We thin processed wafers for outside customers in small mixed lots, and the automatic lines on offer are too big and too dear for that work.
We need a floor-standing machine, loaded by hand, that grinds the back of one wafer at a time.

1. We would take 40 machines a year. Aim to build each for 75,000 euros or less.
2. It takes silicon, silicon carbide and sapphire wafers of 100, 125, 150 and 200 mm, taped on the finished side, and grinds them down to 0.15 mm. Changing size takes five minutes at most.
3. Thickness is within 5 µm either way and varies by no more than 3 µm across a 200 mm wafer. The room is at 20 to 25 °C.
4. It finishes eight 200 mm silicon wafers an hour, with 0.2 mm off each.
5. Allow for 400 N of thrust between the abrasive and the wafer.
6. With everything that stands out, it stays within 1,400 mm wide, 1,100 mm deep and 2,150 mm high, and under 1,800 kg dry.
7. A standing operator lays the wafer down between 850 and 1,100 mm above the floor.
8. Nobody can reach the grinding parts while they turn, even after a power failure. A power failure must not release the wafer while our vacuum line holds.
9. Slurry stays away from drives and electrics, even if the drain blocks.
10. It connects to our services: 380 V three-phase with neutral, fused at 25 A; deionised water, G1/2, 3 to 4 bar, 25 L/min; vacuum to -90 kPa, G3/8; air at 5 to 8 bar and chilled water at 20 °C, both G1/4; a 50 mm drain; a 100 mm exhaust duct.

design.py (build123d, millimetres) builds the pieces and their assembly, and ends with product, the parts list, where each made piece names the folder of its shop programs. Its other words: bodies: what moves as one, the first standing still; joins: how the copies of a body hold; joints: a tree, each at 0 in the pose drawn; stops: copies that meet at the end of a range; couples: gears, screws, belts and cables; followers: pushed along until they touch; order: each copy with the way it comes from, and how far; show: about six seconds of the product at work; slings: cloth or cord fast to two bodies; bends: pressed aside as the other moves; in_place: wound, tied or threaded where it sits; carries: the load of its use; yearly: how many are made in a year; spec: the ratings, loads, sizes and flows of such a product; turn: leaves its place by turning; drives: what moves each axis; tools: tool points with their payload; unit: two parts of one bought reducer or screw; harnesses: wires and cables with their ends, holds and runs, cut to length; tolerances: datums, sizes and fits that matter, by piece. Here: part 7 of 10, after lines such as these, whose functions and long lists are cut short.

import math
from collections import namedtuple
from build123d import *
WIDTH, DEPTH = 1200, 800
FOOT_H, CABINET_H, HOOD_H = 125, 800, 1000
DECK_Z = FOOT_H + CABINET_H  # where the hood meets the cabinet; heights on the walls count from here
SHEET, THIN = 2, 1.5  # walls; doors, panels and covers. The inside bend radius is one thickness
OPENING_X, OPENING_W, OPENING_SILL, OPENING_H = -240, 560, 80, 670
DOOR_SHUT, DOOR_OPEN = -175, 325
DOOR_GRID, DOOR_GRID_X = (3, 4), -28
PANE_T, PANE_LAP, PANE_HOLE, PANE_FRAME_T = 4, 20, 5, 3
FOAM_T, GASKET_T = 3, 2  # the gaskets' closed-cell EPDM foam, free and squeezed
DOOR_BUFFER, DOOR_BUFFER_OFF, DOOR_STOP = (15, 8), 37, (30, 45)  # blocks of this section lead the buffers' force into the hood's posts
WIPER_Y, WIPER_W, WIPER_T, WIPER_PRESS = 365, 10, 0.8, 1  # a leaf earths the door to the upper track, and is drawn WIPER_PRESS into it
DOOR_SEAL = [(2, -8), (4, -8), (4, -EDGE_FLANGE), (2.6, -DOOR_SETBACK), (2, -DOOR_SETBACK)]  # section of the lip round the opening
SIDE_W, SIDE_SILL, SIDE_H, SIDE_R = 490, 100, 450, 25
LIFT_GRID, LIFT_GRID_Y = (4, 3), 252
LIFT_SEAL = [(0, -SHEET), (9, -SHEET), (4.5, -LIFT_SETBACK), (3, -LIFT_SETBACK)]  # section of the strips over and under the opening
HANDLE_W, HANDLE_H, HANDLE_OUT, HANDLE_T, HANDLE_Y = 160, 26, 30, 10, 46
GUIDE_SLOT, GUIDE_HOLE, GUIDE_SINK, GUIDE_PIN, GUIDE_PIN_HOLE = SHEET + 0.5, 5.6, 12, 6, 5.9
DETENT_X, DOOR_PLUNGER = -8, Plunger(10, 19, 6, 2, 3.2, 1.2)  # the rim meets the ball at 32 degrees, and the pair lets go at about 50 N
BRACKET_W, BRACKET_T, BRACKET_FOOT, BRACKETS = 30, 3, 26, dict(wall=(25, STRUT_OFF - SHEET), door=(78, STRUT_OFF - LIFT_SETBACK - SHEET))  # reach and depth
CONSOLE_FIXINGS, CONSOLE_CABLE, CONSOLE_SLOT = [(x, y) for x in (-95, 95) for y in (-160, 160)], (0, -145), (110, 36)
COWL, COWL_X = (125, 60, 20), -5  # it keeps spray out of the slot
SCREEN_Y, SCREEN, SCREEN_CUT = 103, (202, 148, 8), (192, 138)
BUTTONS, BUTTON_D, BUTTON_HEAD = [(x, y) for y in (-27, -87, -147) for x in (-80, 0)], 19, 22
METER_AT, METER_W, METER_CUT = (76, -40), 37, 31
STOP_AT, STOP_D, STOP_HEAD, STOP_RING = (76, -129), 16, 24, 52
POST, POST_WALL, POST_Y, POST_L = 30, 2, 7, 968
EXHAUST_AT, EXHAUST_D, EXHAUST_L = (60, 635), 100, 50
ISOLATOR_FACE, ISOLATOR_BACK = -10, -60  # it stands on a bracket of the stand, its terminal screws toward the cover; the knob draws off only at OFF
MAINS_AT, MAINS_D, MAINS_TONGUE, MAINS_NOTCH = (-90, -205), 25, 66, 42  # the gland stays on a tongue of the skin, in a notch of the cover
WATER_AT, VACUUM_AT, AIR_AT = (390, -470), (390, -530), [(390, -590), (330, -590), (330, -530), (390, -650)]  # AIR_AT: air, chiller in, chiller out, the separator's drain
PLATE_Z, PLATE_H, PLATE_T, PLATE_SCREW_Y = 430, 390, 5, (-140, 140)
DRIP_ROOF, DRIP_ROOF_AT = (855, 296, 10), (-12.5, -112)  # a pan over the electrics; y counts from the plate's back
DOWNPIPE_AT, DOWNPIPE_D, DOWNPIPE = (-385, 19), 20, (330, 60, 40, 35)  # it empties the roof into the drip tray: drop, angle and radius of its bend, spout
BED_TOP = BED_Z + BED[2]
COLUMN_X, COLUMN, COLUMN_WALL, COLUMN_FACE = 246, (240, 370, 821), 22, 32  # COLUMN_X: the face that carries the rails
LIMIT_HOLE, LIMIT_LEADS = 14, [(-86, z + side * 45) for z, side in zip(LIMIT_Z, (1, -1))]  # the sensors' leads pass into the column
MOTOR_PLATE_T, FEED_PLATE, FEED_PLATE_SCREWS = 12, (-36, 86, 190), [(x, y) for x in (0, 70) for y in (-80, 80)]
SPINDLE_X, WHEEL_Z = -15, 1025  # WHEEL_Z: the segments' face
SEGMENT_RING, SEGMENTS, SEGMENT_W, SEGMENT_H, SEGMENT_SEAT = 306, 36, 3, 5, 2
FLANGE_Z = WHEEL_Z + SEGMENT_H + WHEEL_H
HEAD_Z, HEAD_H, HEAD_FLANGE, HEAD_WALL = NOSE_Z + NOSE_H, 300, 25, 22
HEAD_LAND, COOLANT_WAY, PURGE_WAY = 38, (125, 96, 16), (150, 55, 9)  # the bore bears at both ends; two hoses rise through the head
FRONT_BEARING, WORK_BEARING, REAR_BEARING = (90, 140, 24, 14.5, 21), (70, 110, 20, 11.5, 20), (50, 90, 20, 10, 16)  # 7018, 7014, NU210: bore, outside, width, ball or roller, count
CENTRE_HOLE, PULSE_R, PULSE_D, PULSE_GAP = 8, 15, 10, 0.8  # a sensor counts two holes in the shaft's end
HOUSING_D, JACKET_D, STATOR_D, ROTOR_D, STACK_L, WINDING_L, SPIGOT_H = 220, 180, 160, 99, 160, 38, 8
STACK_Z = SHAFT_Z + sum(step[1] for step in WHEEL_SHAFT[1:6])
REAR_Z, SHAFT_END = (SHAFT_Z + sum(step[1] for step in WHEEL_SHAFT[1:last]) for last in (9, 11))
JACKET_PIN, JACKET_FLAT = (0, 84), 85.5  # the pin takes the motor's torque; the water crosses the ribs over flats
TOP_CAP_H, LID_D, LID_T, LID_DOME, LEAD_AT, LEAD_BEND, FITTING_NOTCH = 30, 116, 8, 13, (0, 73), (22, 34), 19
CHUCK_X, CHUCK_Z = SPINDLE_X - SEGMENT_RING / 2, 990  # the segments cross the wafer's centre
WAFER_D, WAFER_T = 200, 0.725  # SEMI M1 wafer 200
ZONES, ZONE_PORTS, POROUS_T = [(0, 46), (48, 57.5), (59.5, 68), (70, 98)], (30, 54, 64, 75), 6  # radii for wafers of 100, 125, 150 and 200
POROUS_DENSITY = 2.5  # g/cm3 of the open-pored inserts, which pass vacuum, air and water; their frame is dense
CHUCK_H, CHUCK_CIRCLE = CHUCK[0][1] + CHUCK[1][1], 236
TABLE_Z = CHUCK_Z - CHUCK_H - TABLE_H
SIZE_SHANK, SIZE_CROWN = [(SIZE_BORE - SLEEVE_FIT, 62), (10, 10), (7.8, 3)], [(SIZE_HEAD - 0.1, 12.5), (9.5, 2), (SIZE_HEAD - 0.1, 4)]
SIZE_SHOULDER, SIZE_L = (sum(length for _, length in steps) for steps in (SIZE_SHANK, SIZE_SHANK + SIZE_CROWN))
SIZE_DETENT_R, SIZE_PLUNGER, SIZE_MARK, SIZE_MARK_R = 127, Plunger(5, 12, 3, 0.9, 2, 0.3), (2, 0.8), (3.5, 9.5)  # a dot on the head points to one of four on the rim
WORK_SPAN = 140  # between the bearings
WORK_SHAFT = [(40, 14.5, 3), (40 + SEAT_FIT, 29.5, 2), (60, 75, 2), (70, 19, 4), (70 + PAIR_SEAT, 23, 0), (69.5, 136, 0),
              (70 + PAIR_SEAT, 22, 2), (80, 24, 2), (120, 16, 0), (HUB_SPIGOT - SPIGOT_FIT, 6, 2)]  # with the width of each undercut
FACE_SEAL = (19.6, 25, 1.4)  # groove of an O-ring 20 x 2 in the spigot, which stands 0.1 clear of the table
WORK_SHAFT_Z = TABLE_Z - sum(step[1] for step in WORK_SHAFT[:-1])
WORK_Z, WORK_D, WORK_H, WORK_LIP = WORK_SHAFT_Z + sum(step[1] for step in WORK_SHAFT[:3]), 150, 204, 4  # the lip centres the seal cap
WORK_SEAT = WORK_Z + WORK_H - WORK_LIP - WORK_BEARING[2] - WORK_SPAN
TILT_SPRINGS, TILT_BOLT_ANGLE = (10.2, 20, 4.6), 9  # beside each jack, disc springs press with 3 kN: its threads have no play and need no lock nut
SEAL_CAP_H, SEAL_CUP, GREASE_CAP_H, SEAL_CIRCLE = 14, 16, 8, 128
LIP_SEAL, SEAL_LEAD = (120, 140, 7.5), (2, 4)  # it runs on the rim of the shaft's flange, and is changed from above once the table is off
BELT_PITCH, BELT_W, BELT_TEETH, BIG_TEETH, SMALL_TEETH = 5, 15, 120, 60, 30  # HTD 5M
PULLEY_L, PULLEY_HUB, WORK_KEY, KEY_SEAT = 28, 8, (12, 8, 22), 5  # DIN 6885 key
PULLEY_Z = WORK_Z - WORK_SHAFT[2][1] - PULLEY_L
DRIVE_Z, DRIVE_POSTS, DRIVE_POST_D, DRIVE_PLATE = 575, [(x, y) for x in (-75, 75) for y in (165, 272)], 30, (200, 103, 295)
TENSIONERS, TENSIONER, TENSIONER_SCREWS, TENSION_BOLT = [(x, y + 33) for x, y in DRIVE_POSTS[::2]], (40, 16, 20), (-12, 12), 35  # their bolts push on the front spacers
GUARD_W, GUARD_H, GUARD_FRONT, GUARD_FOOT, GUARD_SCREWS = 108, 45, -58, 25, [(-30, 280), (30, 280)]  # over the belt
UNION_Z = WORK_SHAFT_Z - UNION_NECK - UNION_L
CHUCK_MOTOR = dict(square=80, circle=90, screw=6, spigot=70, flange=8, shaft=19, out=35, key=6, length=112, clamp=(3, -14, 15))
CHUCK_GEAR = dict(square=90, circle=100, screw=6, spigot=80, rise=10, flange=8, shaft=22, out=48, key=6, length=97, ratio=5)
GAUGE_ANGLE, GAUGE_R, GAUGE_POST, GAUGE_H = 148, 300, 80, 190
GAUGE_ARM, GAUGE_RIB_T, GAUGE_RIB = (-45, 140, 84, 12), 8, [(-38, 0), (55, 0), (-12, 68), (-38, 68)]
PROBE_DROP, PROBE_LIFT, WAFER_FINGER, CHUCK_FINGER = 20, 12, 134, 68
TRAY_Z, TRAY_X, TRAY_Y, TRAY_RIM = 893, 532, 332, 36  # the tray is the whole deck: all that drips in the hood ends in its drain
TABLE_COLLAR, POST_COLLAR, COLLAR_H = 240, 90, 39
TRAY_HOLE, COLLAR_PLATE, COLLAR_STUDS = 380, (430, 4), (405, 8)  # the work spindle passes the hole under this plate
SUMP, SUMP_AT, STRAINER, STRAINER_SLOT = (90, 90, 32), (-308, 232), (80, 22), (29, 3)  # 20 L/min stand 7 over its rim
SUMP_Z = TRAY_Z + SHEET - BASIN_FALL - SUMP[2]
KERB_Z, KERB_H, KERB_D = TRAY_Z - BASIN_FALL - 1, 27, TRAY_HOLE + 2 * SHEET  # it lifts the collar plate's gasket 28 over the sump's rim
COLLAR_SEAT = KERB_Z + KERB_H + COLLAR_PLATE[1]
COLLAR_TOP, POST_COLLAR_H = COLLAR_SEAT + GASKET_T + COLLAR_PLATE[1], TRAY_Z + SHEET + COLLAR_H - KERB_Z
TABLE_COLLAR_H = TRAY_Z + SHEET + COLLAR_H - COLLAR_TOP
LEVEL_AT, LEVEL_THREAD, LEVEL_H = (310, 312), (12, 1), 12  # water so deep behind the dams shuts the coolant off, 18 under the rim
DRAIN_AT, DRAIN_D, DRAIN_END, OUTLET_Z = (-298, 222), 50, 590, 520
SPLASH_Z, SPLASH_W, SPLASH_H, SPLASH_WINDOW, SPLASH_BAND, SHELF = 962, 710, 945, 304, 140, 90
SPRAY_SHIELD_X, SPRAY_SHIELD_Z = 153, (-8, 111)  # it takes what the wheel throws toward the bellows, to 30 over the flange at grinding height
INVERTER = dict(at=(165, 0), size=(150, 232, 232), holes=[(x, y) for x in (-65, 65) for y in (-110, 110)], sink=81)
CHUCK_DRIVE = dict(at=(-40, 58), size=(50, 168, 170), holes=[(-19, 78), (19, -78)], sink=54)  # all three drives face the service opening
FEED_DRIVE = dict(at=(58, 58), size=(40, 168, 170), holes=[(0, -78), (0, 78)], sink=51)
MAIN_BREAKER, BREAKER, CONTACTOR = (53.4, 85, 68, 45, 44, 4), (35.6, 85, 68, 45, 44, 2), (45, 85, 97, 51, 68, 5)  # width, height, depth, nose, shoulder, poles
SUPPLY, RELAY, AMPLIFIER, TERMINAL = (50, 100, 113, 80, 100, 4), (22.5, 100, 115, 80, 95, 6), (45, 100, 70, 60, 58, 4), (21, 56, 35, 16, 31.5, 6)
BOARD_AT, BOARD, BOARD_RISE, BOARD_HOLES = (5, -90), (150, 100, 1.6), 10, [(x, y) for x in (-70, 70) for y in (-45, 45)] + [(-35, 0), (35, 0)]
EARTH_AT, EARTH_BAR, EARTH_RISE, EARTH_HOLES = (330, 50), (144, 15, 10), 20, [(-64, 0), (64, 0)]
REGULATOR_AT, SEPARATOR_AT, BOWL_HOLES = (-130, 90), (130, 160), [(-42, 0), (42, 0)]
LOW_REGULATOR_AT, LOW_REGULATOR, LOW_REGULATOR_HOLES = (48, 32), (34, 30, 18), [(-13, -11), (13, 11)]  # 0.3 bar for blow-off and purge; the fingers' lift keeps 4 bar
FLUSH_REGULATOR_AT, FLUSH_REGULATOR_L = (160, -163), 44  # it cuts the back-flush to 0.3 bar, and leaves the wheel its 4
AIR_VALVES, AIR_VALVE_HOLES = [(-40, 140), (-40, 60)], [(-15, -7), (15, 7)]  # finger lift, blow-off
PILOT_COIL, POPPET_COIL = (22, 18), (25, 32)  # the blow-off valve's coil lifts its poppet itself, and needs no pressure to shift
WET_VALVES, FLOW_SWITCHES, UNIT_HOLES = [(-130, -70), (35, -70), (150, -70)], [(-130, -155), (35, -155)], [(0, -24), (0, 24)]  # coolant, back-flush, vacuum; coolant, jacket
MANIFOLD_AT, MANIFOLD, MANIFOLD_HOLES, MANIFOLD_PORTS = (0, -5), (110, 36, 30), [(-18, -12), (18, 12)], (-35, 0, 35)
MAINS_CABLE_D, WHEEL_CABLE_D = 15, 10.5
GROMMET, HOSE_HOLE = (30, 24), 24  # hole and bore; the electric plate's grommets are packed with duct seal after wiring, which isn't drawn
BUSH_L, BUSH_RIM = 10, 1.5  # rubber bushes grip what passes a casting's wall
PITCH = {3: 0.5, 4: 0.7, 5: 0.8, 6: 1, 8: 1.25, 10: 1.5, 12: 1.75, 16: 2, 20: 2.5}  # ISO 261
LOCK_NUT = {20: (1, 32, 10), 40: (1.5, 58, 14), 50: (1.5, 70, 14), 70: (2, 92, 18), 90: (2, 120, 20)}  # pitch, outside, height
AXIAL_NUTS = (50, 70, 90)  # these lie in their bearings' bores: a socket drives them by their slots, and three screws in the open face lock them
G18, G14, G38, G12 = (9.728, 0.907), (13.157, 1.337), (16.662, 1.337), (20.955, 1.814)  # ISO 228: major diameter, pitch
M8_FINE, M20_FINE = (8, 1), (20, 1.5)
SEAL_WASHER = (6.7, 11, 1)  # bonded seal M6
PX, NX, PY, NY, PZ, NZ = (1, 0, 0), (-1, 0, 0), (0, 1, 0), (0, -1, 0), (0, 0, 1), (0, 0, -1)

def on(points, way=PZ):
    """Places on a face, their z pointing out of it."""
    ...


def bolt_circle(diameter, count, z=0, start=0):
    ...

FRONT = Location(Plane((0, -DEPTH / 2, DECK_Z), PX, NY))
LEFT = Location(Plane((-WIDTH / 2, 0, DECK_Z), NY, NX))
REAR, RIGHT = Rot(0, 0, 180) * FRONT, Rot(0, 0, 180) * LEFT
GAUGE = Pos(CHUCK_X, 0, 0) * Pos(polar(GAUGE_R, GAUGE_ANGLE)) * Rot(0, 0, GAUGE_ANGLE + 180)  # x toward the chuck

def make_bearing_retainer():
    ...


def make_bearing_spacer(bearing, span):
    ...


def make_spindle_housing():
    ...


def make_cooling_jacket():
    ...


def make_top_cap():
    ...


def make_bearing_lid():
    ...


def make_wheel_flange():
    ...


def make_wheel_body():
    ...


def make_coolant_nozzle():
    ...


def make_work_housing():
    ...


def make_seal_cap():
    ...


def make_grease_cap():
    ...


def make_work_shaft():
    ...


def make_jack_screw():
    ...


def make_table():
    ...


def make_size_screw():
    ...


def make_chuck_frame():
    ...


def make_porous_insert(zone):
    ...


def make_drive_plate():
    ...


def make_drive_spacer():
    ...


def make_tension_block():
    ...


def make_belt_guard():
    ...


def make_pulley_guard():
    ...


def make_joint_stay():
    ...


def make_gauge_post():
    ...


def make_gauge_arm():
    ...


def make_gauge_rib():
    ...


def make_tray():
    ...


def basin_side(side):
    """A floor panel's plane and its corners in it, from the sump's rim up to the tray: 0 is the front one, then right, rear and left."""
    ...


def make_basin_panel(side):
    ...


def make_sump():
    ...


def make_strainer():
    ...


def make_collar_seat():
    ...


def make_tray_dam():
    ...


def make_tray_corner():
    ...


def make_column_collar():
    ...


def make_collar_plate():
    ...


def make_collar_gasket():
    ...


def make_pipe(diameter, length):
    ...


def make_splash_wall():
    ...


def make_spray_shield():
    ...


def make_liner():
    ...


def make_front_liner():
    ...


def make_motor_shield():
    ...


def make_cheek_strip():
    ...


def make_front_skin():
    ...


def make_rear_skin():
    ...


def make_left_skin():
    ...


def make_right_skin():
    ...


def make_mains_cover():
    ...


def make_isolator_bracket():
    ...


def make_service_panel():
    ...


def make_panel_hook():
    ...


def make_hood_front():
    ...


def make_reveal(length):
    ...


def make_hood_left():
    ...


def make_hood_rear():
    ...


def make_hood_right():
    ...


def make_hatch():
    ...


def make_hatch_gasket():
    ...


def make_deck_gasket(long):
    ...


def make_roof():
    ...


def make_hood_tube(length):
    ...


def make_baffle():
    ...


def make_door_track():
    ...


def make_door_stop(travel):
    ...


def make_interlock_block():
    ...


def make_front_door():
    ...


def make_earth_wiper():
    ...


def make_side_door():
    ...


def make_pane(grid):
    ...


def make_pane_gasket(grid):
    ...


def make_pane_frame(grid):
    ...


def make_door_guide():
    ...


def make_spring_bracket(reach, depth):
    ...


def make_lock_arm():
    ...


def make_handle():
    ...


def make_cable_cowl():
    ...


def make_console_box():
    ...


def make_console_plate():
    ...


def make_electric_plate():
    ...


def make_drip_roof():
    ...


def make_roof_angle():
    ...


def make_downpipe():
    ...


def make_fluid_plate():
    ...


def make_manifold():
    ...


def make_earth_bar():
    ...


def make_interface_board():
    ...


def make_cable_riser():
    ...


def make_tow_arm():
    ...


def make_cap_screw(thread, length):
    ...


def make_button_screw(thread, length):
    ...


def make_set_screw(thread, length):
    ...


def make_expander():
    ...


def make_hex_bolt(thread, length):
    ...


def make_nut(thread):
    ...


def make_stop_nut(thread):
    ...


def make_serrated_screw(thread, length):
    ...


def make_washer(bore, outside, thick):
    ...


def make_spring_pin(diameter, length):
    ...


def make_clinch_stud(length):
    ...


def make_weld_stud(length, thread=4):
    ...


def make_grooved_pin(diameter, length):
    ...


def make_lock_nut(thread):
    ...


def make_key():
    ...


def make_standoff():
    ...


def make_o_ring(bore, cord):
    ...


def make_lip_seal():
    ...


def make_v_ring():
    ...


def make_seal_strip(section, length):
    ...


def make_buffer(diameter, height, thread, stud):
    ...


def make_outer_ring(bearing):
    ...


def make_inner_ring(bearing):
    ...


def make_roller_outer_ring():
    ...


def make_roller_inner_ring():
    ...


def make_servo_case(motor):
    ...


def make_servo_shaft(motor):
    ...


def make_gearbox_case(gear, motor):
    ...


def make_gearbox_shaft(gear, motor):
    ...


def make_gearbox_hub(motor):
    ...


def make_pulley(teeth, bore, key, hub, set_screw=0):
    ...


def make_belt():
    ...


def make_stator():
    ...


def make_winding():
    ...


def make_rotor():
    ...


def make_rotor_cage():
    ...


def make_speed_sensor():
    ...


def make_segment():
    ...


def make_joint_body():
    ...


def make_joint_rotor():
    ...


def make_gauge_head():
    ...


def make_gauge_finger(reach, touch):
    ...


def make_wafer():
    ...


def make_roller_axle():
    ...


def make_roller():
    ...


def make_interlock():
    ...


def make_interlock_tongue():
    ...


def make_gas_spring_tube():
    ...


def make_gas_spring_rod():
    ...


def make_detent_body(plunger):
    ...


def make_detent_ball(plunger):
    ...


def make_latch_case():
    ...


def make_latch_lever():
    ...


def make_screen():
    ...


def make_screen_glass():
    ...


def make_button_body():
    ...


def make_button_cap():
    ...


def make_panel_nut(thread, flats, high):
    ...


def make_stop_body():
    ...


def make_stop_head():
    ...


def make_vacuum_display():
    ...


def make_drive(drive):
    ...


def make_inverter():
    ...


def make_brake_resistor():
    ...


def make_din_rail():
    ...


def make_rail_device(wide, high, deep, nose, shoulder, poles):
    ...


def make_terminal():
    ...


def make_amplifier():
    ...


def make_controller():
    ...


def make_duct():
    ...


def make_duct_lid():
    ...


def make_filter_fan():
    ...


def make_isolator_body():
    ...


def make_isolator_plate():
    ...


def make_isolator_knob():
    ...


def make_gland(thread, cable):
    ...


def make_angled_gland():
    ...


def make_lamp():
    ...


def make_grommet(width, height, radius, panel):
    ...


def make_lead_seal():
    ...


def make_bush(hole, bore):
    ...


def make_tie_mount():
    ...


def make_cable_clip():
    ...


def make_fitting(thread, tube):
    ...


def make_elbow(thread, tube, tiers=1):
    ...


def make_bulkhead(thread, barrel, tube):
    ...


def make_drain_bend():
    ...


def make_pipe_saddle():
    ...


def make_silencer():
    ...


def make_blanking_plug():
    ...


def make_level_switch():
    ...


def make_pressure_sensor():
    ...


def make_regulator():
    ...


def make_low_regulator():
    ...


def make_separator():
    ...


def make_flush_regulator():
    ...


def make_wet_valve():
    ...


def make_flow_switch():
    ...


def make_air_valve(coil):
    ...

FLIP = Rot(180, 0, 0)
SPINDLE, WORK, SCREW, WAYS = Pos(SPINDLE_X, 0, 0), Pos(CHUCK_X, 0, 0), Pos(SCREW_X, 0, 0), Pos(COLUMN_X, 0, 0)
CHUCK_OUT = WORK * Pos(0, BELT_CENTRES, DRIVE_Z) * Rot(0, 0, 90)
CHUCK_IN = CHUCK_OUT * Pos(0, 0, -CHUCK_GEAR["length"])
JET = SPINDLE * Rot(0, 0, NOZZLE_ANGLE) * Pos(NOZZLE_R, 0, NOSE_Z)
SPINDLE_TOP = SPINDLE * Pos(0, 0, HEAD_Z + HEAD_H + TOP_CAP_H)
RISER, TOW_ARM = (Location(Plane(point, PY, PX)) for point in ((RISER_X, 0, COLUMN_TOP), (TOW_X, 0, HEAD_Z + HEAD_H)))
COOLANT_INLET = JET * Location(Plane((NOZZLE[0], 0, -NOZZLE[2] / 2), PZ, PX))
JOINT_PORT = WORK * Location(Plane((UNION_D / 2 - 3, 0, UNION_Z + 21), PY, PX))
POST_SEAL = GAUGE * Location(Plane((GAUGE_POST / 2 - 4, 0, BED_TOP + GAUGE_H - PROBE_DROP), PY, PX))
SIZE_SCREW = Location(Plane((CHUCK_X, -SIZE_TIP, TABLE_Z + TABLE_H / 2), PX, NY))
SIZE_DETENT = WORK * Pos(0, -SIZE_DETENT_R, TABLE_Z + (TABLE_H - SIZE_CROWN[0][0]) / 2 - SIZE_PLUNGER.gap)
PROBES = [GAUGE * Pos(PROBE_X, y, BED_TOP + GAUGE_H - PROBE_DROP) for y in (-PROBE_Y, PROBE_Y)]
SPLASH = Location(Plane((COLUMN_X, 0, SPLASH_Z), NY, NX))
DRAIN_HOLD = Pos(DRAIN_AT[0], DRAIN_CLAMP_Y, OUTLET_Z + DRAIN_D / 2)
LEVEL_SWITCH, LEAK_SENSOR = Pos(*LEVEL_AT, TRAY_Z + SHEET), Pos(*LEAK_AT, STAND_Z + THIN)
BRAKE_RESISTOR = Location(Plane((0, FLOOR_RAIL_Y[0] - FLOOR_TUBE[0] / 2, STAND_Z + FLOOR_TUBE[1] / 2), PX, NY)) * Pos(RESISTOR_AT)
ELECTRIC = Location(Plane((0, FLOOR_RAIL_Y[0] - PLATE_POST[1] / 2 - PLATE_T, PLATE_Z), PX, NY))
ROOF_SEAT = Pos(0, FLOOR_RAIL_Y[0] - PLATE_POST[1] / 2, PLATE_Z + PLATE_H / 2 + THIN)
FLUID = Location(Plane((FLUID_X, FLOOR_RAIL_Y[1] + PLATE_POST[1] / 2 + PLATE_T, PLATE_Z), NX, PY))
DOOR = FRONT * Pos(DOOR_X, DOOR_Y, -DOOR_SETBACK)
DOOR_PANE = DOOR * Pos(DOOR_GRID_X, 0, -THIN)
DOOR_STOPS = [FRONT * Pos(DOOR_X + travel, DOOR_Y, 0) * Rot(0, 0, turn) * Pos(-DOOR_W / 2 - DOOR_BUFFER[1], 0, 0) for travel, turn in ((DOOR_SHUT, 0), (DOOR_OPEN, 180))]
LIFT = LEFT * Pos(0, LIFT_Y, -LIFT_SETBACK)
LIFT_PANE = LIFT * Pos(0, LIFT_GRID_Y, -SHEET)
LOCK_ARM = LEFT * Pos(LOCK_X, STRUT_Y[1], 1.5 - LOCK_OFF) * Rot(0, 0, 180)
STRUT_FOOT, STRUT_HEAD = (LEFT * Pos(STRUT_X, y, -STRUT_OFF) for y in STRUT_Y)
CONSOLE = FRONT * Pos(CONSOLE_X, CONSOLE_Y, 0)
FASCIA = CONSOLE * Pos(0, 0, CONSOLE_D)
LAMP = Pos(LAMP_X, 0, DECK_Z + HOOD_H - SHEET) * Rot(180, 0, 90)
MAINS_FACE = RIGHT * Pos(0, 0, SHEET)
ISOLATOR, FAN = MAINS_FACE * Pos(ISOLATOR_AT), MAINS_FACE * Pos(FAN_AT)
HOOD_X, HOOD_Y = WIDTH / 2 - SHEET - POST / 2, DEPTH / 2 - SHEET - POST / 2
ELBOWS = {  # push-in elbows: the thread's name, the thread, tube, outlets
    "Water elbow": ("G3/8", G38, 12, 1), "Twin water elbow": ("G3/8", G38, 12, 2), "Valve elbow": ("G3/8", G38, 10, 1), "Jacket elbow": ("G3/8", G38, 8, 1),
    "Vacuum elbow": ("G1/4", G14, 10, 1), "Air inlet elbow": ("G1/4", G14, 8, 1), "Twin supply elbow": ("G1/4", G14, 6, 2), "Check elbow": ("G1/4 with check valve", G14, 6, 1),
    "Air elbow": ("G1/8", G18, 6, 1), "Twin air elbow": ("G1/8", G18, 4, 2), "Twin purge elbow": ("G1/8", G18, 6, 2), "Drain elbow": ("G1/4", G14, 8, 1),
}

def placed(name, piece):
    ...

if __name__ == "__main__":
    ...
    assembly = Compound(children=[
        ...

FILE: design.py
        SPINDLE * Pos(0, 0, HEAD_Z + SPIGOT_H) * make_bearing_retainer(),  # Bearing retainer-1
        SPINDLE * Pos(0, 0, STACK_Z) * make_rotor(),  # Spindle rotor-1
        SPINDLE * Pos(0, 0, STACK_Z) * make_rotor_cage(),  # Rotor cage-1
        SPINDLE * Pos(0, 0, STACK_Z) * make_stator(),  # Spindle stator-1
        SPINDLE * Pos(0, 0, STACK_Z) * make_winding(),  # Stator winding-1
        SPINDLE * Pos(0, 0, HEAD_Z) * make_cooling_jacket(),  # Cooling jacket-1
        SPINDLE * Pos(*JACKET_PIN, HEAD_Z + SPIGOT_H - 10) * make_spring_pin(5, 16),  # Jacket pin-1
        *placed("Jacket O-ring", make_o_ring(JACKET_D - 5, 3)),  # Jacket O-ring
        SPINDLE * Pos(0, 0, HEAD_Z) * make_spindle_housing(),  # Spindle housing-1
        *placed("Housing screw", make_cap_screw(8, 100)),  # Housing screw
        *placed("Water plug", make_expander()),  # Water plug
        *placed("Water fitting", make_fitting(G18, 8)),  # Water fitting
        SPINDLE * Pos(0, 0, HEAD_Z + HEAD_H) * make_top_cap(),  # Top cap-1
        SPINDLE * Pos(0, 0, REAR_Z) * make_roller_outer_ring(),  # Rear bearing outer ring-1
        SPINDLE * Pos(0, 0, REAR_Z) * make_roller_inner_ring(),  # Rear bearing inner ring-1
        SPINDLE * Pos(0, 0, REAR_Z + REAR_BEARING[2]) * make_lock_nut(50),  # Rear lock nut-1
        SPINDLE_TOP * make_bearing_lid(),  # Bearing lid-1
        SPINDLE * Pos(0, PULSE_R, SHAFT_END + PULSE_GAP) * make_speed_sensor(),  # Speed sensor-1
        SPINDLE_TOP * Pos(0, PULSE_R, LID_T + LID_DOME) * make_nut(8),  # Speed sensor nut-1
        SPINDLE_TOP * Pos(LEAD_AT) * make_angled_gland(),  # Spindle gland-1
        JET * make_coolant_nozzle(),  # Coolant nozzle-1
        *placed("Nozzle screw", make_cap_screw(5, 35)),  # Nozzle screw
        COOLANT_INLET * make_elbow(G38, 12),  # Coolant elbow-1
        SPINDLE * Pos(0, 0, FLANGE_Z) * make_wheel_flange(),  # Wheel flange-1
        *placed("Flange screw", make_cap_screw(10, 30)),  # Flange screw
        SPINDLE * Pos(0, 0, WHEEL_Z + SEGMENT_H) * make_wheel_body(),  # Wheel body-1
        *placed("Diamond segment", make_segment()),  # Diamond segment
        *placed("Wheel screw", make_cap_screw(6, 30)),  # Wheel screw
        *placed("Trim screw", make_set_screw(6, 8)),  # Trim screw
        WORK * Pos(0, 0, WORK_Z) * make_work_housing(),  # Work housing-1
        *placed("Jack screw", make_jack_screw()),  # Jack screw
        *placed("Tilt springs", make_washer(*TILT_SPRINGS)),  # Tilt springs
        *placed("Tilt bolt", make_cap_screw(10, 65)),  # Tilt bolt
        *placed("Work bearing outer ring", make_outer_ring(WORK_BEARING)),  # Work bearing outer ring
        *placed("Work bearing inner ring", make_inner_ring(WORK_BEARING)),  # Work bearing inner ring
        WORK * Pos(0, 0, WORK_SEAT) * make_bearing_spacer(WORK_BEARING, WORK_SPAN),  # Work spacer-1
        WORK * Pos(0, 0, WORK_SEAT - WORK_BEARING[2]) * FLIP * make_lock_nut(70),  # Work lock nut-1
        WORK * Pos(0, 0, WORK_Z + WORK_H) * make_seal_cap(),  # Seal cap-1
        *placed("Seal cap screw", make_cap_screw(5, 16)),  # Seal cap screw
        WORK * Pos(0, 0, WORK_Z) * make_grease_cap(),  # Grease cap-1
        WORK * Pos(0, 0, WORK_Z + WORK_H + SEAL_CAP_H + SEAL_CUP - LIP_SEAL[2]) * make_lip_seal(),  # Lip seal-1
        WORK * Pos(0, 0, WORK_SHAFT_Z) * make_work_shaft(),  # Work shaft-1
        WORK * Pos(0, 0, TABLE_Z + WORK_SHAFT[-1][1] + (0.1 - FACE_SEAL[2]) / 2) * make_o_ring(20, 2),  # Shaft O-ring-1
        WORK * Pos(0, 0, TABLE_Z) * make_table(),  # Table-1
        *placed("Table screw", make_cap_screw(8, 35)),  # Table screw
        SIZE_SCREW * make_size_screw(),  # Size screw-1
        SIZE_SCREW * Pos(0, 0, SIZE_SHOULDER + SIZE_CROWN[0][1] + 1) * make_o_ring(SIZE_CROWN[1][0], 1.5),  # Size screw O-ring-1
        SIZE_DETENT * make_detent_body(SIZE_PLUNGER),  # Size detent body-1
        SIZE_DETENT * make_detent_ball(SIZE_PLUNGER),  # Size detent ball-1
        WORK * Pos(0, 0, CHUCK_Z - CHUCK_H) * make_chuck_frame(),  # Chuck frame-1
        WORK * Pos(0, 0, CHUCK_Z - POROUS_T) * make_porous_insert(0),  # Porous disc-1
        WORK * Pos(0, 0, CHUCK_Z - POROUS_T) * make_porous_insert(1),  # Porous ring 125-1
        WORK * Pos(0, 0, CHUCK_Z - POROUS_T) * make_porous_insert(2),  # Porous ring 150-1
        WORK * Pos(0, 0, CHUCK_Z - POROUS_T) * make_porous_insert(3),  # Porous ring 200-1
        *placed("Chuck screw", make_cap_screw(6, 20)),  # Chuck screw
        WORK * Pos(0, 0, CHUCK_Z) * make_wafer(),  # Wafer-1
        WORK * Pos(WORK_SHAFT[0][0] / 2 - KEY_SEAT, 0, PULLEY_Z + PULLEY_L / 2) * make_key(),  # Pulley key-1
        WORK * Pos(0, 0, PULLEY_Z) * make_pulley(BIG_TEETH, WORK_SHAFT[0][0], WORK_KEY[0], 64),  # Chuck pulley-1
        WORK * Pos(0, 0, PULLEY_Z) * FLIP * make_lock_nut(40),  # Pulley lock nut-1
        CHUCK_OUT * Pos(0, 0, PULLEY_Z - DRIVE_Z) * make_pulley(SMALL_TEETH, CHUCK_GEAR["shaft"], CHUCK_GEAR["key"], 38, 5),  # Drive pulley-1
        CHUCK_OUT * Location(Plane((0, 19, PULLEY_Z - DRIVE_Z + PULLEY_HUB / 2), PX, PY)) * make_set_screw(5, 8),  # Pulley set screw-1
        WORK * Pos(0, 0, PULLEY_Z + (PULLEY_HUB + PULLEY_L) / 2) * Rot(0, 0, 90) * make_belt(),  # Belt-1
        WORK * Pos(0, 0, DRIVE_Z) * make_drive_plate(),  # Drive plate-1
        *placed("Drive spacer", make_drive_spacer()),  # Drive spacer
        *placed("Drive washer", make_washer(10.5, 20, 2)),  # Drive washer
        *placed("Drive bolt", make_cap_screw(10, 80)),  # Drive bolt
        *placed("Tension block", make_tension_block()),  # Tension block
        *placed("Tension block screw", make_cap_screw(5, 30)),  # Tension block screw
        *placed("Tension bolt", make_hex_bolt(6, TENSION_BOLT)),  # Tension bolt
        *placed("Tension nut", make_nut(6)),  # Tension nut
        CHUCK_OUT * make_gearbox_case(CHUCK_GEAR, CHUCK_MOTOR),  # Chuck gearbox-1
        CHUCK_OUT * make_gearbox_shaft(CHUCK_GEAR, CHUCK_MOTOR),  # Chuck gearbox shaft-1
        CHUCK_IN * make_gearbox_hub(CHUCK_MOTOR),  # Chuck gearbox hub-1
        CHUCK_IN * on([CHUCK_MOTOR["clamp"]], PX)[0] * make_cap_screw(4, 12),  # Chuck hub screw-1
        CHUCK_IN * make_servo_case(CHUCK_MOTOR),  # Chuck motor case-1
        CHUCK_IN * make_servo_shaft(CHUCK_MOTOR),  # Chuck motor shaft-1
        WORK * Pos(0, 0, DRIVE_Z + MOTOR_PLATE_T + GUARD_H) * make_belt_guard(),  # Belt guard-1
        WORK * Pos(0, 0, DRIVE_Z - THIN) * make_pulley_guard(),  # Pulley guard-1
        WORK * Pos(0, 0, UNION_Z) * make_joint_body(),  # Rotary joint body-1
        WORK * Pos(0, 0, WORK_SHAFT_Z) * make_joint_rotor(),  # Rotary joint rotor-1
        WORK * Pos(0, 0, UNION_Z) * make_joint_stay(),  # Joint stay-1
        *placed("M5x8 screw", make_cap_screw(5, 8)),  # M5x8 screw
        GAUGE * Pos(0, 0, BED_TOP) * make_gauge_post(),  # Gauge post-1
        *placed("Gauge post screw", make_cap_screw(8, 30)),  # Gauge post screw
        GAUGE * Pos(0, 0, BED_TOP + GAUGE_H) * make_gauge_arm(),  # Gauge arm-1
        GAUGE * Pos(0, 0, BED_TOP + GAUGE_H + GAUGE_ARM[3]) * make_gauge_rib(),  # Gauge rib-1
        *placed("Gauge arm screw", make_cap_screw(6, 16)),  # Gauge arm screw
        *placed("Gauge head", make_gauge_head()),  # Gauge head
        PROBES[0] * make_gauge_finger(WAFER_FINGER, CHUCK_Z + WAFER_T),  # Wafer finger-1
        PROBES[1] * make_gauge_finger(CHUCK_FINGER, CHUCK_Z),  # Chuck finger-1
        *placed("Gauge head screw", make_cap_screw(5, 12)),  # Gauge head screw
        Pos(0, 0, TRAY_Z) * make_tray(),  # Tray-1
        Location(basin_side(0)[0]) * make_basin_panel(0),  # Front basin panel-1
        Location(basin_side(1)[0]) * make_basin_panel(1),  # Right basin panel-1
        Location(basin_side(2)[0]) * make_basin_panel(2),  # Rear basin panel-1
        Location(basin_side(3)[0]) * make_basin_panel(3),  # Left basin panel-1
        Pos(*SUMP_AT, SUMP_Z) * make_sump(),  # Sump-1
        Pos(*SUMP_AT, SUMP_Z + SHEET + STRAINER[1]) * make_strainer(),  # Strainer-1
        WORK * Pos(0, 0, KERB_Z) * make_pipe(KERB_D, KERB_H),  # Kerb-1

        WORK * Pos(0, 0, KERB_Z + KERB_H) * make_collar_seat(),  # Collar seat-1
        *placed("Tray dam", make_tray_dam()),  # Tray dam
        *placed("Tray corner", make_tray_corner()),  # Tray corner
        *placed("Column collar", make_column_collar()),  # Column collar
        WORK * Pos(0, 0, COLLAR_SEAT) * make_collar_gasket(),  # Collar gasket-1
        WORK * Pos(0, 0, COLLAR_TOP - COLLAR_PLATE[1]) * make_collar_plate(),  # Collar plate-1
        *placed("Blanking plug", make_blanking_plug()),  # Blanking plug
        LEVEL_SWITCH * make_level_switch(),  # Level switch-1
        LEVEL_SWITCH * Pos(0, 0, -SHEET) * make_panel_nut(LEVEL_THREAD[0], 17, 4),  # Level switch nut-1
        WORK * Pos(0, 0, COLLAR_TOP) * make_pipe(TABLE_COLLAR, TABLE_COLLAR_H),  # Table collar-1
        GAUGE * Pos(0, 0, KERB_Z) * make_pipe(POST_COLLAR, POST_COLLAR_H),  # Post collar-1
        GAUGE * Pos(0, 0, TRAY_Z + SHEET + COLLAR_H) * make_v_ring(),  # Post seal-1
        Pos(*DRAIN_AT, DRAIN_END) * make_pipe(DRAIN_D, SUMP_Z - DRAIN_END),  # Drain pipe-1
        Pos(*DRAIN_AT, DRAIN_END) * make_drain_bend(),  # Drain bend-1
        DRAIN_HOLD * make_pipe_saddle(),  # Drain clamp-1
        *placed("Drain clamp screw", make_cap_screw(6, 10)),  # Drain clamp screw
        SPLASH * make_splash_wall(),  # Splash wall-1
        Pos(SPRAY_SHIELD_X, 0, SPLASH_Z + SHEET) * make_spray_shield(),  # Spray shield-1
        Location(Plane((0, SPLASH_W / 2 + THIN, DECK_Z), PX, NY)) * make_liner(),  # Liner-1
        Location(Plane((COLUMN_X - SHEET, SHEET - SPLASH_W / 2, SPLASH_Z), NX, PY)) * make_front_liner(),  # Front liner-1
        SPLASH * make_motor_shield(),  # Motor shield-1
        *placed("Cheek strip", make_cheek_strip()),  # Cheek strip
        ELECTRIC * make_electric_plate(),  # Electric plate-1
        ROOF_SEAT * Pos(DRIP_ROOF_AT) * make_drip_roof(),  # Drip roof-1
        ROOF_SEAT * make_roof_angle(),  # Roof angle-1
        ROOF_SEAT * Pos(DOWNPIPE_AT) * make_downpipe(),  # Downpipe-1
        *placed("Drip roof screw", make_button_screw(4, 6)),  # Drip roof screw
        ELECTRIC * Pos(INVERTER["at"]) * make_inverter(),  # Inverter-1
        ELECTRIC * Pos(CHUCK_DRIVE["at"]) * make_drive(CHUCK_DRIVE),  # Chuck servo drive-1
        ELECTRIC * Pos(FEED_DRIVE["at"]) * make_drive(FEED_DRIVE),  # Feed servo drive-1
        *placed("Drive screw", make_cap_screw(4, 8)),  # Drive screw
        BRAKE_RESISTOR * make_brake_resistor(),  # Brake resistor-1
        *placed("Mounting rail", make_din_rail()),  # Mounting rail
        *placed("Rail and duct screw", make_button_screw(4, 6)),  # Rail and duct screw
        *placed("Wiring duct", make_duct()),  # Wiring duct
        *placed("Duct lid", make_duct_lid()),  # Duct lid
        *placed("Main breaker", make_rail_device(*MAIN_BREAKER)),  # Main breaker
        *placed("Branch breaker", make_rail_device(*BREAKER)),  # Branch breaker
        *placed("Control breaker", make_rail_device(*BREAKER)),  # Control breaker
        *placed("Contactor", make_rail_device(*CONTACTOR)),  # Contactor
        *placed("Power supply", make_rail_device(*SUPPLY)),  # Power supply
        *placed("Safety relay", make_rail_device(*RELAY)),  # Safety relay
        *placed("Standstill relay", make_rail_device(*RELAY)),  # Standstill relay
        *placed("Controller", make_controller()),  # Controller
        *placed("Gauge amplifier", make_amplifier()),  # Gauge amplifier
        *placed("Terminal", make_terminal()),  # Terminal
        ELECTRIC * Pos(*EARTH_AT, EARTH_RISE) * make_earth_bar(),  # Earth bar-1
        *placed("Earth bar spacer", make_washer(5.3, 10, EARTH_RISE)),  # Earth bar spacer
        *placed("Board standoff", make_standoff()),  # Board standoff
        ELECTRIC * Pos(*BOARD_AT, BOARD_RISE) * make_interface_board(),  # Interface board-1
        *placed("Board screw", make_cap_screw(3, 6)),  # Board screw
        FLUID * make_fluid_plate(),  # Fluid plate-1
        *placed("Plate screw", make_button_screw(6, 12)),  # Plate screw
        FLUID * Pos(REGULATOR_AT) * make_regulator(),  # Air regulator-1
        FLUID * Pos(SEPARATOR_AT) * make_separator(),  # Water separator-1
        FLUID * Pos(LOW_REGULATOR_AT) * make_low_regulator(),  # Low regulator-1
        FLUID * Pos(FLUSH_REGULATOR_AT) * make_flush_regulator(),  # Flush regulator-1
        FLUID * Pos(WET_VALVES[2]) * make_wet_valve(),  # Suction valve-1
        *placed("Media valve", make_wet_valve()),  # Media valve
        *placed("Flow switch", make_flow_switch()),  # Flow switch
        FLUID * Pos(AIR_VALVES[0]) * make_air_valve(PILOT_COIL),  # Air valve-1
        FLUID * Pos(AIR_VALVES[1]) * make_air_valve(POPPET_COIL),  # Blow valve-1
        *placed("Air valve screw", make_cap_screw(3, 25)),  # Air valve screw
        *placed("Silencer", make_silencer()),  # Silencer
        FLUID * Pos(MANIFOLD_AT) * make_manifold(),  # Chuck manifold-1
        *placed("Manifold screw", make_cap_screw(4, 35)),  # Manifold screw
        *placed("Water elbow", make_elbow(*ELBOWS["Water elbow"][1:])),  # Water elbow
        *placed("Twin water elbow", make_elbow(*ELBOWS["Twin water elbow"][1:])),  # Twin water elbow
        *placed("Valve elbow", make_elbow(*ELBOWS["Valve elbow"][1:])),  # Valve elbow
        *placed("Jacket elbow", make_elbow(*ELBOWS["Jacket elbow"][1:])),  # Jacket elbow
        *placed("Vacuum elbow", make_elbow(*ELBOWS["Vacuum elbow"][1:])),  # Vacuum elbow
        *placed("Air inlet elbow", make_elbow(*ELBOWS["Air inlet elbow"][1:])),  # Air inlet elbow
        *placed("Twin supply elbow", make_elbow(*ELBOWS["Twin supply elbow"][1:])),  # Twin supply elbow
        *placed("Check elbow", make_elbow(*ELBOWS["Check elbow"][1:])),  # Check elbow
        *placed("Air elbow", make_elbow(*ELBOWS["Air elbow"][1:])),  # Air elbow
        *placed("Twin air elbow", make_elbow(*ELBOWS["Twin air elbow"][1:])),  # Twin air elbow
        *placed("Twin purge elbow", make_elbow(*ELBOWS["Twin purge elbow"][1:])),  # Twin purge elbow
        *placed("Drain elbow", make_elbow(*ELBOWS["Drain elbow"][1:])),  # Drain elbow
        *placed("Pressure sensor", make_pressure_sensor()),  # Pressure sensor
        *placed("Manifold fitting", make_fitting(G14, 10)),  # Manifold fitting
        JOINT_PORT * make_fitting(G14, 10),  # Joint fitting-1
        RISER * make_cable_riser(),  # Cable riser-1
        *placed("M6x12 screw", make_cap_screw(6, 12)),  # M6x12 screw
        TOW_ARM * make_tow_arm(),  # Tow arm-1
        *placed("Grommet", make_grommet(GROMMET[0], GROMMET[0], 0, PLATE_T)),  # Grommet
        CONSOLE * Pos(*CONSOLE_CABLE, THIN) * make_grommet(*CONSOLE_SLOT, 15, SHEET + THIN),  # Console grommet-1
        POST_SEAL * make_lead_seal(),  # Lead seal-1
        *placed("Switch gland", make_gland(M20_FINE[0], 6.3)),  # Switch gland
        *placed("Tie mount", make_tie_mount()),  # Tie mount
        *placed("Cable clip", make_cable_clip()),  # Cable clip
        *placed("Lead bush", make_washer(3, LIMIT_HOLE, -BUSH_L)),  # Lead bush
        *placed("Coolant bush", make_bush(COOLANT_WAY[2], 12)),  # Coolant bush
        *placed("Purge bush", make_bush(PURGE_WAY[2], 6)),  # Purge bush
        *placed("Earth screw", make_cap_screw(5, 8)),  # Earth screw
        *placed("Earth stud", make_clinch_stud(16)),  # Earth stud
        *placed("Earth stud nut", make_nut(5)),  # Earth stud nut
        *placed("Earth nut", make_nut(5)),  # Earth nut
        FRONT * make_front_skin(),  # Front skin-1
        REAR * make_rear_skin(),  # Rear skin-1
        LEFT * make_left_skin(),  # Left skin-1
        RIGHT * make_right_skin(),  # Right skin-1
        MAINS_FACE * make_mains_cover(),  # Mains cover-1
        *placed("Mains cover screw", make_serrated_screw(4, 6)),  # Mains cover screw
        ISOLATOR * Pos(0, 0, ISOLATOR_BACK) * make_isolator_bracket(),  # Isolator bracket-1
        *placed("M4x10 screw", make_cap_screw(4, 10)),  # M4x10 screw
        *placed("Service panel", make_service_panel()),  # Service panel
        *placed("Panel hook", make_panel_hook()),  # Panel hook
        *placed("M5 weld stud", make_weld_stud(16, 5)),  # M5 weld stud
        *placed("Latch case", make_latch_case()),  # Latch case
        *placed("Latch lever", make_latch_lever()),  # Latch lever
        FAN * make_filter_fan(),  # Filter fan-1
        ISOLATOR * make_isolator_body(),  # Isolator body-1
        ISOLATOR * make_isolator_plate(),  # Isolator plate-1
        ISOLATOR * make_isolator_knob(),  # Isolator knob-1
        *placed("Isolator screw", make_button_screw(4, 12)),  # Isolator screw
        RIGHT * Pos(MAINS_AT) * make_gland(MAINS_D, MAINS_CABLE_D),  # Mains gland-1
        RIGHT * Pos(*MAINS_AT, -SHEET) * make_panel_nut(MAINS_D, 30, 4),  # Mains gland nut-1
        REAR * Pos(WATER_AT) * make_bulkhead(G12, 28, 12),  # Water port-1
        REAR * Pos(*WATER_AT, -SHEET) * make_panel_nut(28, 32, 6),  # Water port nut-1
        REAR * Pos(VACUUM_AT) * make_bulkhead(G38, 24, 10),  # Vacuum port-1
        REAR * Pos(*VACUUM_AT, -SHEET) * make_panel_nut(24, 28, 6),  # Vacuum port nut-1
        *placed("Service port", make_bulkhead(G14, 20, 8)),  # Service port
        *placed("Service port nut", make_panel_nut(20, 24, 6)),  # Service port nut
        FRONT * make_hood_front(),  # Hood front-1
        *placed("Door jamb", make_reveal(OPENING_H + 2 * SHEET)),  # Door jamb
        *placed("Door sill", make_reveal(OPENING_W)),  # Door sill
        *placed("Jamb seal", make_seal_strip(DOOR_SEAL, OPENING_H + 4 * SHEET)),  # Jamb seal
        *placed("Sill seal", make_seal_strip(DOOR_SEAL, OPENING_W + 2 * SHEET)),  # Sill seal
        *placed("Side seal", make_seal_strip(LIFT_SEAL, SIDE_W)),  # Side seal
        REAR * make_hood_rear(),  # Hood rear-1
        LEFT * make_hood_left(),  # Hood left-1
        RIGHT * make_hood_right(),  # Hood right-1
        Pos(0, 0, DECK_Z + HOOD_H) * make_roof(),  # Roof-1
        *placed("Hood post", make_hood_tube(POST_L)),  # Hood post
        *placed("Long hood rail", make_hood_tube(2 * HOOD_X - POST)),  # Long hood rail
        *placed("Short hood rail", make_hood_tube(2 * HOOD_Y - POST)),  # Short hood rail
        *placed("Long deck gasket", make_deck_gasket(True)),  # Long deck gasket
        *placed("Short deck gasket", make_deck_gasket(False)),  # Short deck gasket
        *placed("Hood washer", make_washer(*SEAL_WASHER)),  # Hood washer
        *placed("Hood screw", make_button_screw(6, 16)),  # Hood screw
        Pos(COLUMN_X + 1, DEPTH / 2 - SHEET, SPLASH_Z) * make_baffle(),  # Baffle-1
        REAR * Pos(EXHAUST_AT) * make_pipe(EXHAUST_D, EXHAUST_L),  # Exhaust spigot-1
        *placed("Hatch gasket", make_hatch_gasket()),  # Hatch gasket
        *placed("Hatch", make_hatch()),  # Hatch
        *placed("Hatch screw", make_serrated_screw(4, 10)),  # Hatch screw
        LAMP * make_lamp(),  # Lamp-1
        *placed("Lamp stud", make_clinch_stud(12)),  # Lamp stud
        *placed("Door track", make_door_track()),  # Door track
        DOOR_STOPS[0] * make_door_stop(DOOR_SHUT),  # Door stop-1
        DOOR_STOPS[1] * make_door_stop(DOOR_OPEN),  # Far door stop-1
        *placed("Door buffer", make_buffer(*DOOR_BUFFER, 4, 10)),  # Door buffer
        DOOR * make_front_door(),  # Front door-1
        DOOR_PANE * make_pane_gasket(DOOR_GRID),  # Front gasket-1
        DOOR_PANE * Pos(0, 0, -GASKET_T) * make_pane(DOOR_GRID),  # Front pane-1
        DOOR_PANE * Pos(0, 0, -GASKET_T - PANE_T) * make_pane_frame(DOOR_GRID),  # Front pane frame-1
        *placed("M4 weld stud", make_weld_stud(16)),  # M4 weld stud
        *placed("Door nut", make_stop_nut(4)),  # Door nut
        *placed("Roller axle", make_roller_axle()),  # Roller axle
        *placed("Roller", make_roller()),  # Roller
        *placed("Roller nut", make_nut(6)),  # Roller nut
        *placed("Interlock block", make_interlock_block()),  # Interlock block
        *placed("Interlock switch", make_interlock()),  # Interlock switch
        *placed("Interlock screw", make_cap_screw(4, 40)),  # Interlock screw
        *placed("Interlock tongue", make_interlock_tongue()),  # Interlock tongue
        *placed("Tongue screw", make_button_screw(4, 10)),  # Tongue screw
        *placed("M4 nut", make_nut(4)),  # M4 nut
        DOOR * Pos(0, WIPER_Y, 0) * make_earth_wiper(),  # Earth wiper-1
        *placed("Wiper screw", make_button_screw(4, 8)),  # Wiper screw
        LIFT * make_side_door(),  # Side door-1
        LIFT_PANE * make_pane_gasket(LIFT_GRID),  # Side gasket-1
        LIFT_PANE * Pos(0, 0, -GASKET_T) * make_pane(LIFT_GRID),  # Side pane-1
        LIFT_PANE * Pos(0, 0, -GASKET_T - PANE_T) * make_pane_frame(LIFT_GRID),  # Side pane frame-1
        LIFT * Pos(0, HANDLE_Y, 0) * make_handle(),  # Handle-1
        *placed("Door guide", make_door_guide()),  # Door guide
        *placed("Guide pin", make_grooved_pin(GUIDE_PIN, 24)),  # Guide pin
        *placed("Detent body", make_detent_body(DOOR_PLUNGER)),  # Detent body
        *placed("Detent ball", make_detent_ball(DOOR_PLUNGER)),  # Detent ball
        STRUT_FOOT * make_spring_bracket(*BRACKETS["wall"]),  # Wall bracket-1
        STRUT_HEAD * make_spring_bracket(*BRACKETS["door"]),  # Door bracket-1
        LOCK_ARM * make_lock_arm(),  # Lock arm-1
        STRUT_FOOT * make_gas_spring_rod(),  # Gas spring rod-1
        STRUT_HEAD * make_gas_spring_tube(),  # Gas spring tube-1
        *placed("Gas spring nut", make_stop_nut(8)),  # Gas spring nut
        CONSOLE * make_console_box(),  # Console box-1
        CONSOLE * Pos(CONSOLE_CABLE) * Pos(COWL_X, 0, -SHEET - COWL[2]) * make_cable_cowl(),  # Cable cowl-1
        *placed("Console washer", make_washer(4.3, 9, 0.8)),  # Console washer
        FASCIA * make_console_plate(),  # Console plate-1
        *placed("Console plate screw", make_button_screw(4, 8)),  # Console plate screw
        FASCIA * Pos(0, SCREEN_Y, 0) * make_screen(),  # Touch panel-1
        FASCIA * Pos(0, SCREEN_Y, SCREEN[2]) * make_screen_glass(),  # Touch panel glass-1
        *placed("Push button", make_button_body()),  # Push button
        *placed("Push button cap", make_button_cap()),  # Push button cap
        *placed("Push button nut", make_panel_nut(BUTTON_D, 22, 3)),  # Push button nut
        FASCIA * Pos(METER_AT) * make_vacuum_display(),  # Vacuum display-1
        FASCIA * Pos(STOP_AT) * make_washer(STOP_D + 0.2, STOP_RING, 1),  # Stop legend-1
        FASCIA * Pos(*STOP_AT, 1) * make_stop_body(),  # Stop button-1
        FASCIA * Pos(*STOP_AT, 1) * make_stop_head(),  # Stop button head-1
        FASCIA * Pos(*STOP_AT, -SHEET) * make_panel_nut(STOP_D, 19, 4),  # Stop button nut-1
    ])


# ======== Product

S235, DC01, C45, ALLOY, IRON = "mild steel S235", "steel DC01", "steel C45", "alloy steel 42CrMo4", "cast iron GJL-300"
STAINLESS, HARD_STAINLESS, GALVANISED, BEARING_STEEL = "stainless steel 304", "stainless steel 420", "galvanised steel DX51D", "bearing steel 100Cr6"
ALUMINIUM, ALUMINA, ELECTRONICS = "aluminium 6061-T6", "ceramic Al2O3", "plastics, metal and electronics"
WHITE, DARK, CAST, AMBER, POROUS = "#f3f2fa paint", "#373737 paint", "#8d9094 paint", "#7a2e12 clear", "#1c1c1c ceramic"
SMOKE, ORANGE = "#4a4341 paint", "#dd841c paint"
BRUSHED, GROUND, BLACKENED = "stainless steel", "ground steel", "blackened steel"

RAIL_SET = "profile rail and carriage 25, long flanged, 540 long, 32.7 kN"
SCREW_SET = "ball screw and nut 25 x 5, ground C3, thread 260 long, 16.9 kN"
FIXED_SET, FREE_SET = "fixed screw support BK20, block 88 x 60, axis 34 high", "free screw support BF20, block 88 x 60, axis 34 high"
FEED_GEARBOX, CHUCK_GEARBOX = "planetary gearbox 60, ratio 10, 40 N m, keyed clamp hub 14", "planetary gearbox 90, ratio 5, 130 N m, keyed clamp hub 19"
FEED_SERVO, CHUCK_SERVO = "AC servo motor 60 flange, 0.2 kW, 3000 rpm, brake, potted leads, IP65", "AC servo motor 80 flange, 0.75 kW, 3000 rpm, potted leads, IP65"
BUILT_IN_MOTOR = "built-in spindle motor 160 x 160, 7.5 kW, 24 N m, 4000 rpm, 380 V, with thermistor, rotor on a stepped sleeve with oil release"
FRONT_SET, WORK_SET = "angular contact bearing 7018, 90 x 140 x 24, 15 deg, P4, light preload", "angular contact bearing 7014, 70 x 110 x 20, 15 deg, P4, light preload"
REAR_SET = "cylindrical roller bearing NU210, 50 x 90 x 20, 73.5 kN"
SCALE_SET = "linear scale slim, measures 320, 0.1 micron, absolute, head tapped M4"
ROTARY_JOINT = "rotary joint G3/8, one passage, vacuum and water, 1500 rpm"
GAUGE_SET = "in-process gauge head with air lift actuator, range 2.4 mm, 0.1 micron"
FLUSH_LATCH, DOOR_ROLLER = "flush lever latch 37 x 97, snap-in, sprung, with key lock", "grooved door roller 26 x 10 on stud M6"
PLUNGER, SMALL_PLUNGER = "ball plunger M10 x 19, slot, stainless, 20 to 40 N", "ball plunger M5 x 12, slot, stainless, 8 to 14 N"
GAS_SPRING = "gas spring 10/22, stainless, stroke 380, 857 between ball studs M8, 40 N"
MAIN_SWITCH = "rotary cam switch 32 A, 2 positions 0-1, 4-pole, base mounting with door coupling, plate 64 x 64"
TOUCH_PANEL = "touch panel 7 inch, cut-out 192 x 138, 24 V 6 W"
PUSH_BUTTON, STOP_BUTTON = "panel push button 19 mm, momentary, flush, 5 A", "emergency stop button 16 mm, 24 mm head, twist release, 2 NC"


def made(folder, material, finish, **more):
    return {"folder": folder, "material": material, "finish": finish, **more}


def unit(name, material, finish, grams, threads=None):
    return {"bought": name, "material": material, "finish": finish, "grams": grams} | ({"threads": threads} if threads else {})


def porous_insert(zone):
    inner, outer = ZONES[zone]
    shape = f"ring {2 * outer:g} x {2 * inner:g}" if inner else f"disc {2 * outer:g}"
    grams = round(math.pi * (outer**2 - inner**2) * POROUS_T * POROUS_DENSITY / 1000)
    return unit(f"porous alumina {shape} x {POROUS_T}, 35 % open pores of 10 to 25 microns", "porous ceramic Al2O3", POROUS, grams)


def male(diameter, pitch, start, end):
    return [{"male": True, "d": diameter, "pitch": pitch, "from": [0, 0, start], "to": [0, 0, end]}]


def female(diameter, pitch, points, way, depth):
    return [{"male": False, "d": diameter, "pitch": pitch, "from": list(point), "to": list(Vector(point) - Vector(way) * depth)} for point in points]


def nut_threads(origin, *seats):
    """A shaft's threads for its lock nuts: each seat is the thread and the height of the nut's lower face."""
    return [thread for size, z in seats for thread in male(size, LOCK_NUT[size][0], z - origin, z - origin + LOCK_NUT[size][2])]


def ports(thread, length, off):
    return female(*thread, [(length / 2, 0, off)], PX, 11) + female(*thread, [(-length / 2, 0, off)], NX, 11)


def air_ports():
    return female(*G18, [(0, 13.5, 9)], PY, 8) + female(*G18, [(-8, -13.5, 9), (8, -13.5, 9)], NY, 8)


def motor_threads(gear, motor):
    return female(motor["screw"], PITCH[motor["screw"]], bolt_circle(motor["circle"], 4, -gear["length"], 45), NZ, 12)


def clamp_threads(seats, thread):
    return female(thread, PITCH[thread], [(-0.75, y, z) for _, y, z in seats], PX, 2.5 * thread)


def lock_nut(thread, grams):
    pitch, outside, high = LOCK_NUT[thread]
    locking = "three axial locking screws in its face" if thread in AXIAL_NUTS else "radial screws"
    return unit(f"precision lock nut M{thread} x {pitch}, {outside} x {high}, {locking}", ALLOY, BLACKENED, grams, female(thread, pitch, [(0, 0, 0)], NZ, high))


def panel_nut(thread, pitch, high, grams):
    return unit(f"panel nut M{thread} x {pitch}", "brass", "nickel", grams, female(thread, pitch, [(0, 0, 0)], PZ, high))


def rustless(name):
    """A fastener in the wet room: A2-70."""
    return {"bought": f"{name} stainless", "material": STAINLESS, "finish": BRUSHED}


def serrated(thread, length):
    return unit(f"button head screw with serrated flange M{thread} x {length}, 10.9, zinc plated", "steel", "zinc steel", round(0.011 * thread**2 * length, 1), male(thread, PITCH[thread], -length, 0))


def weld_stud(length, thread=4):
    return unit(f"weld stud M{thread} x {length}, ISO 13918 PT, A2-50", STAINLESS, BRUSHED, round(0.0056 * thread**2 * length, 1), male(thread, PITCH[thread], 1, length))
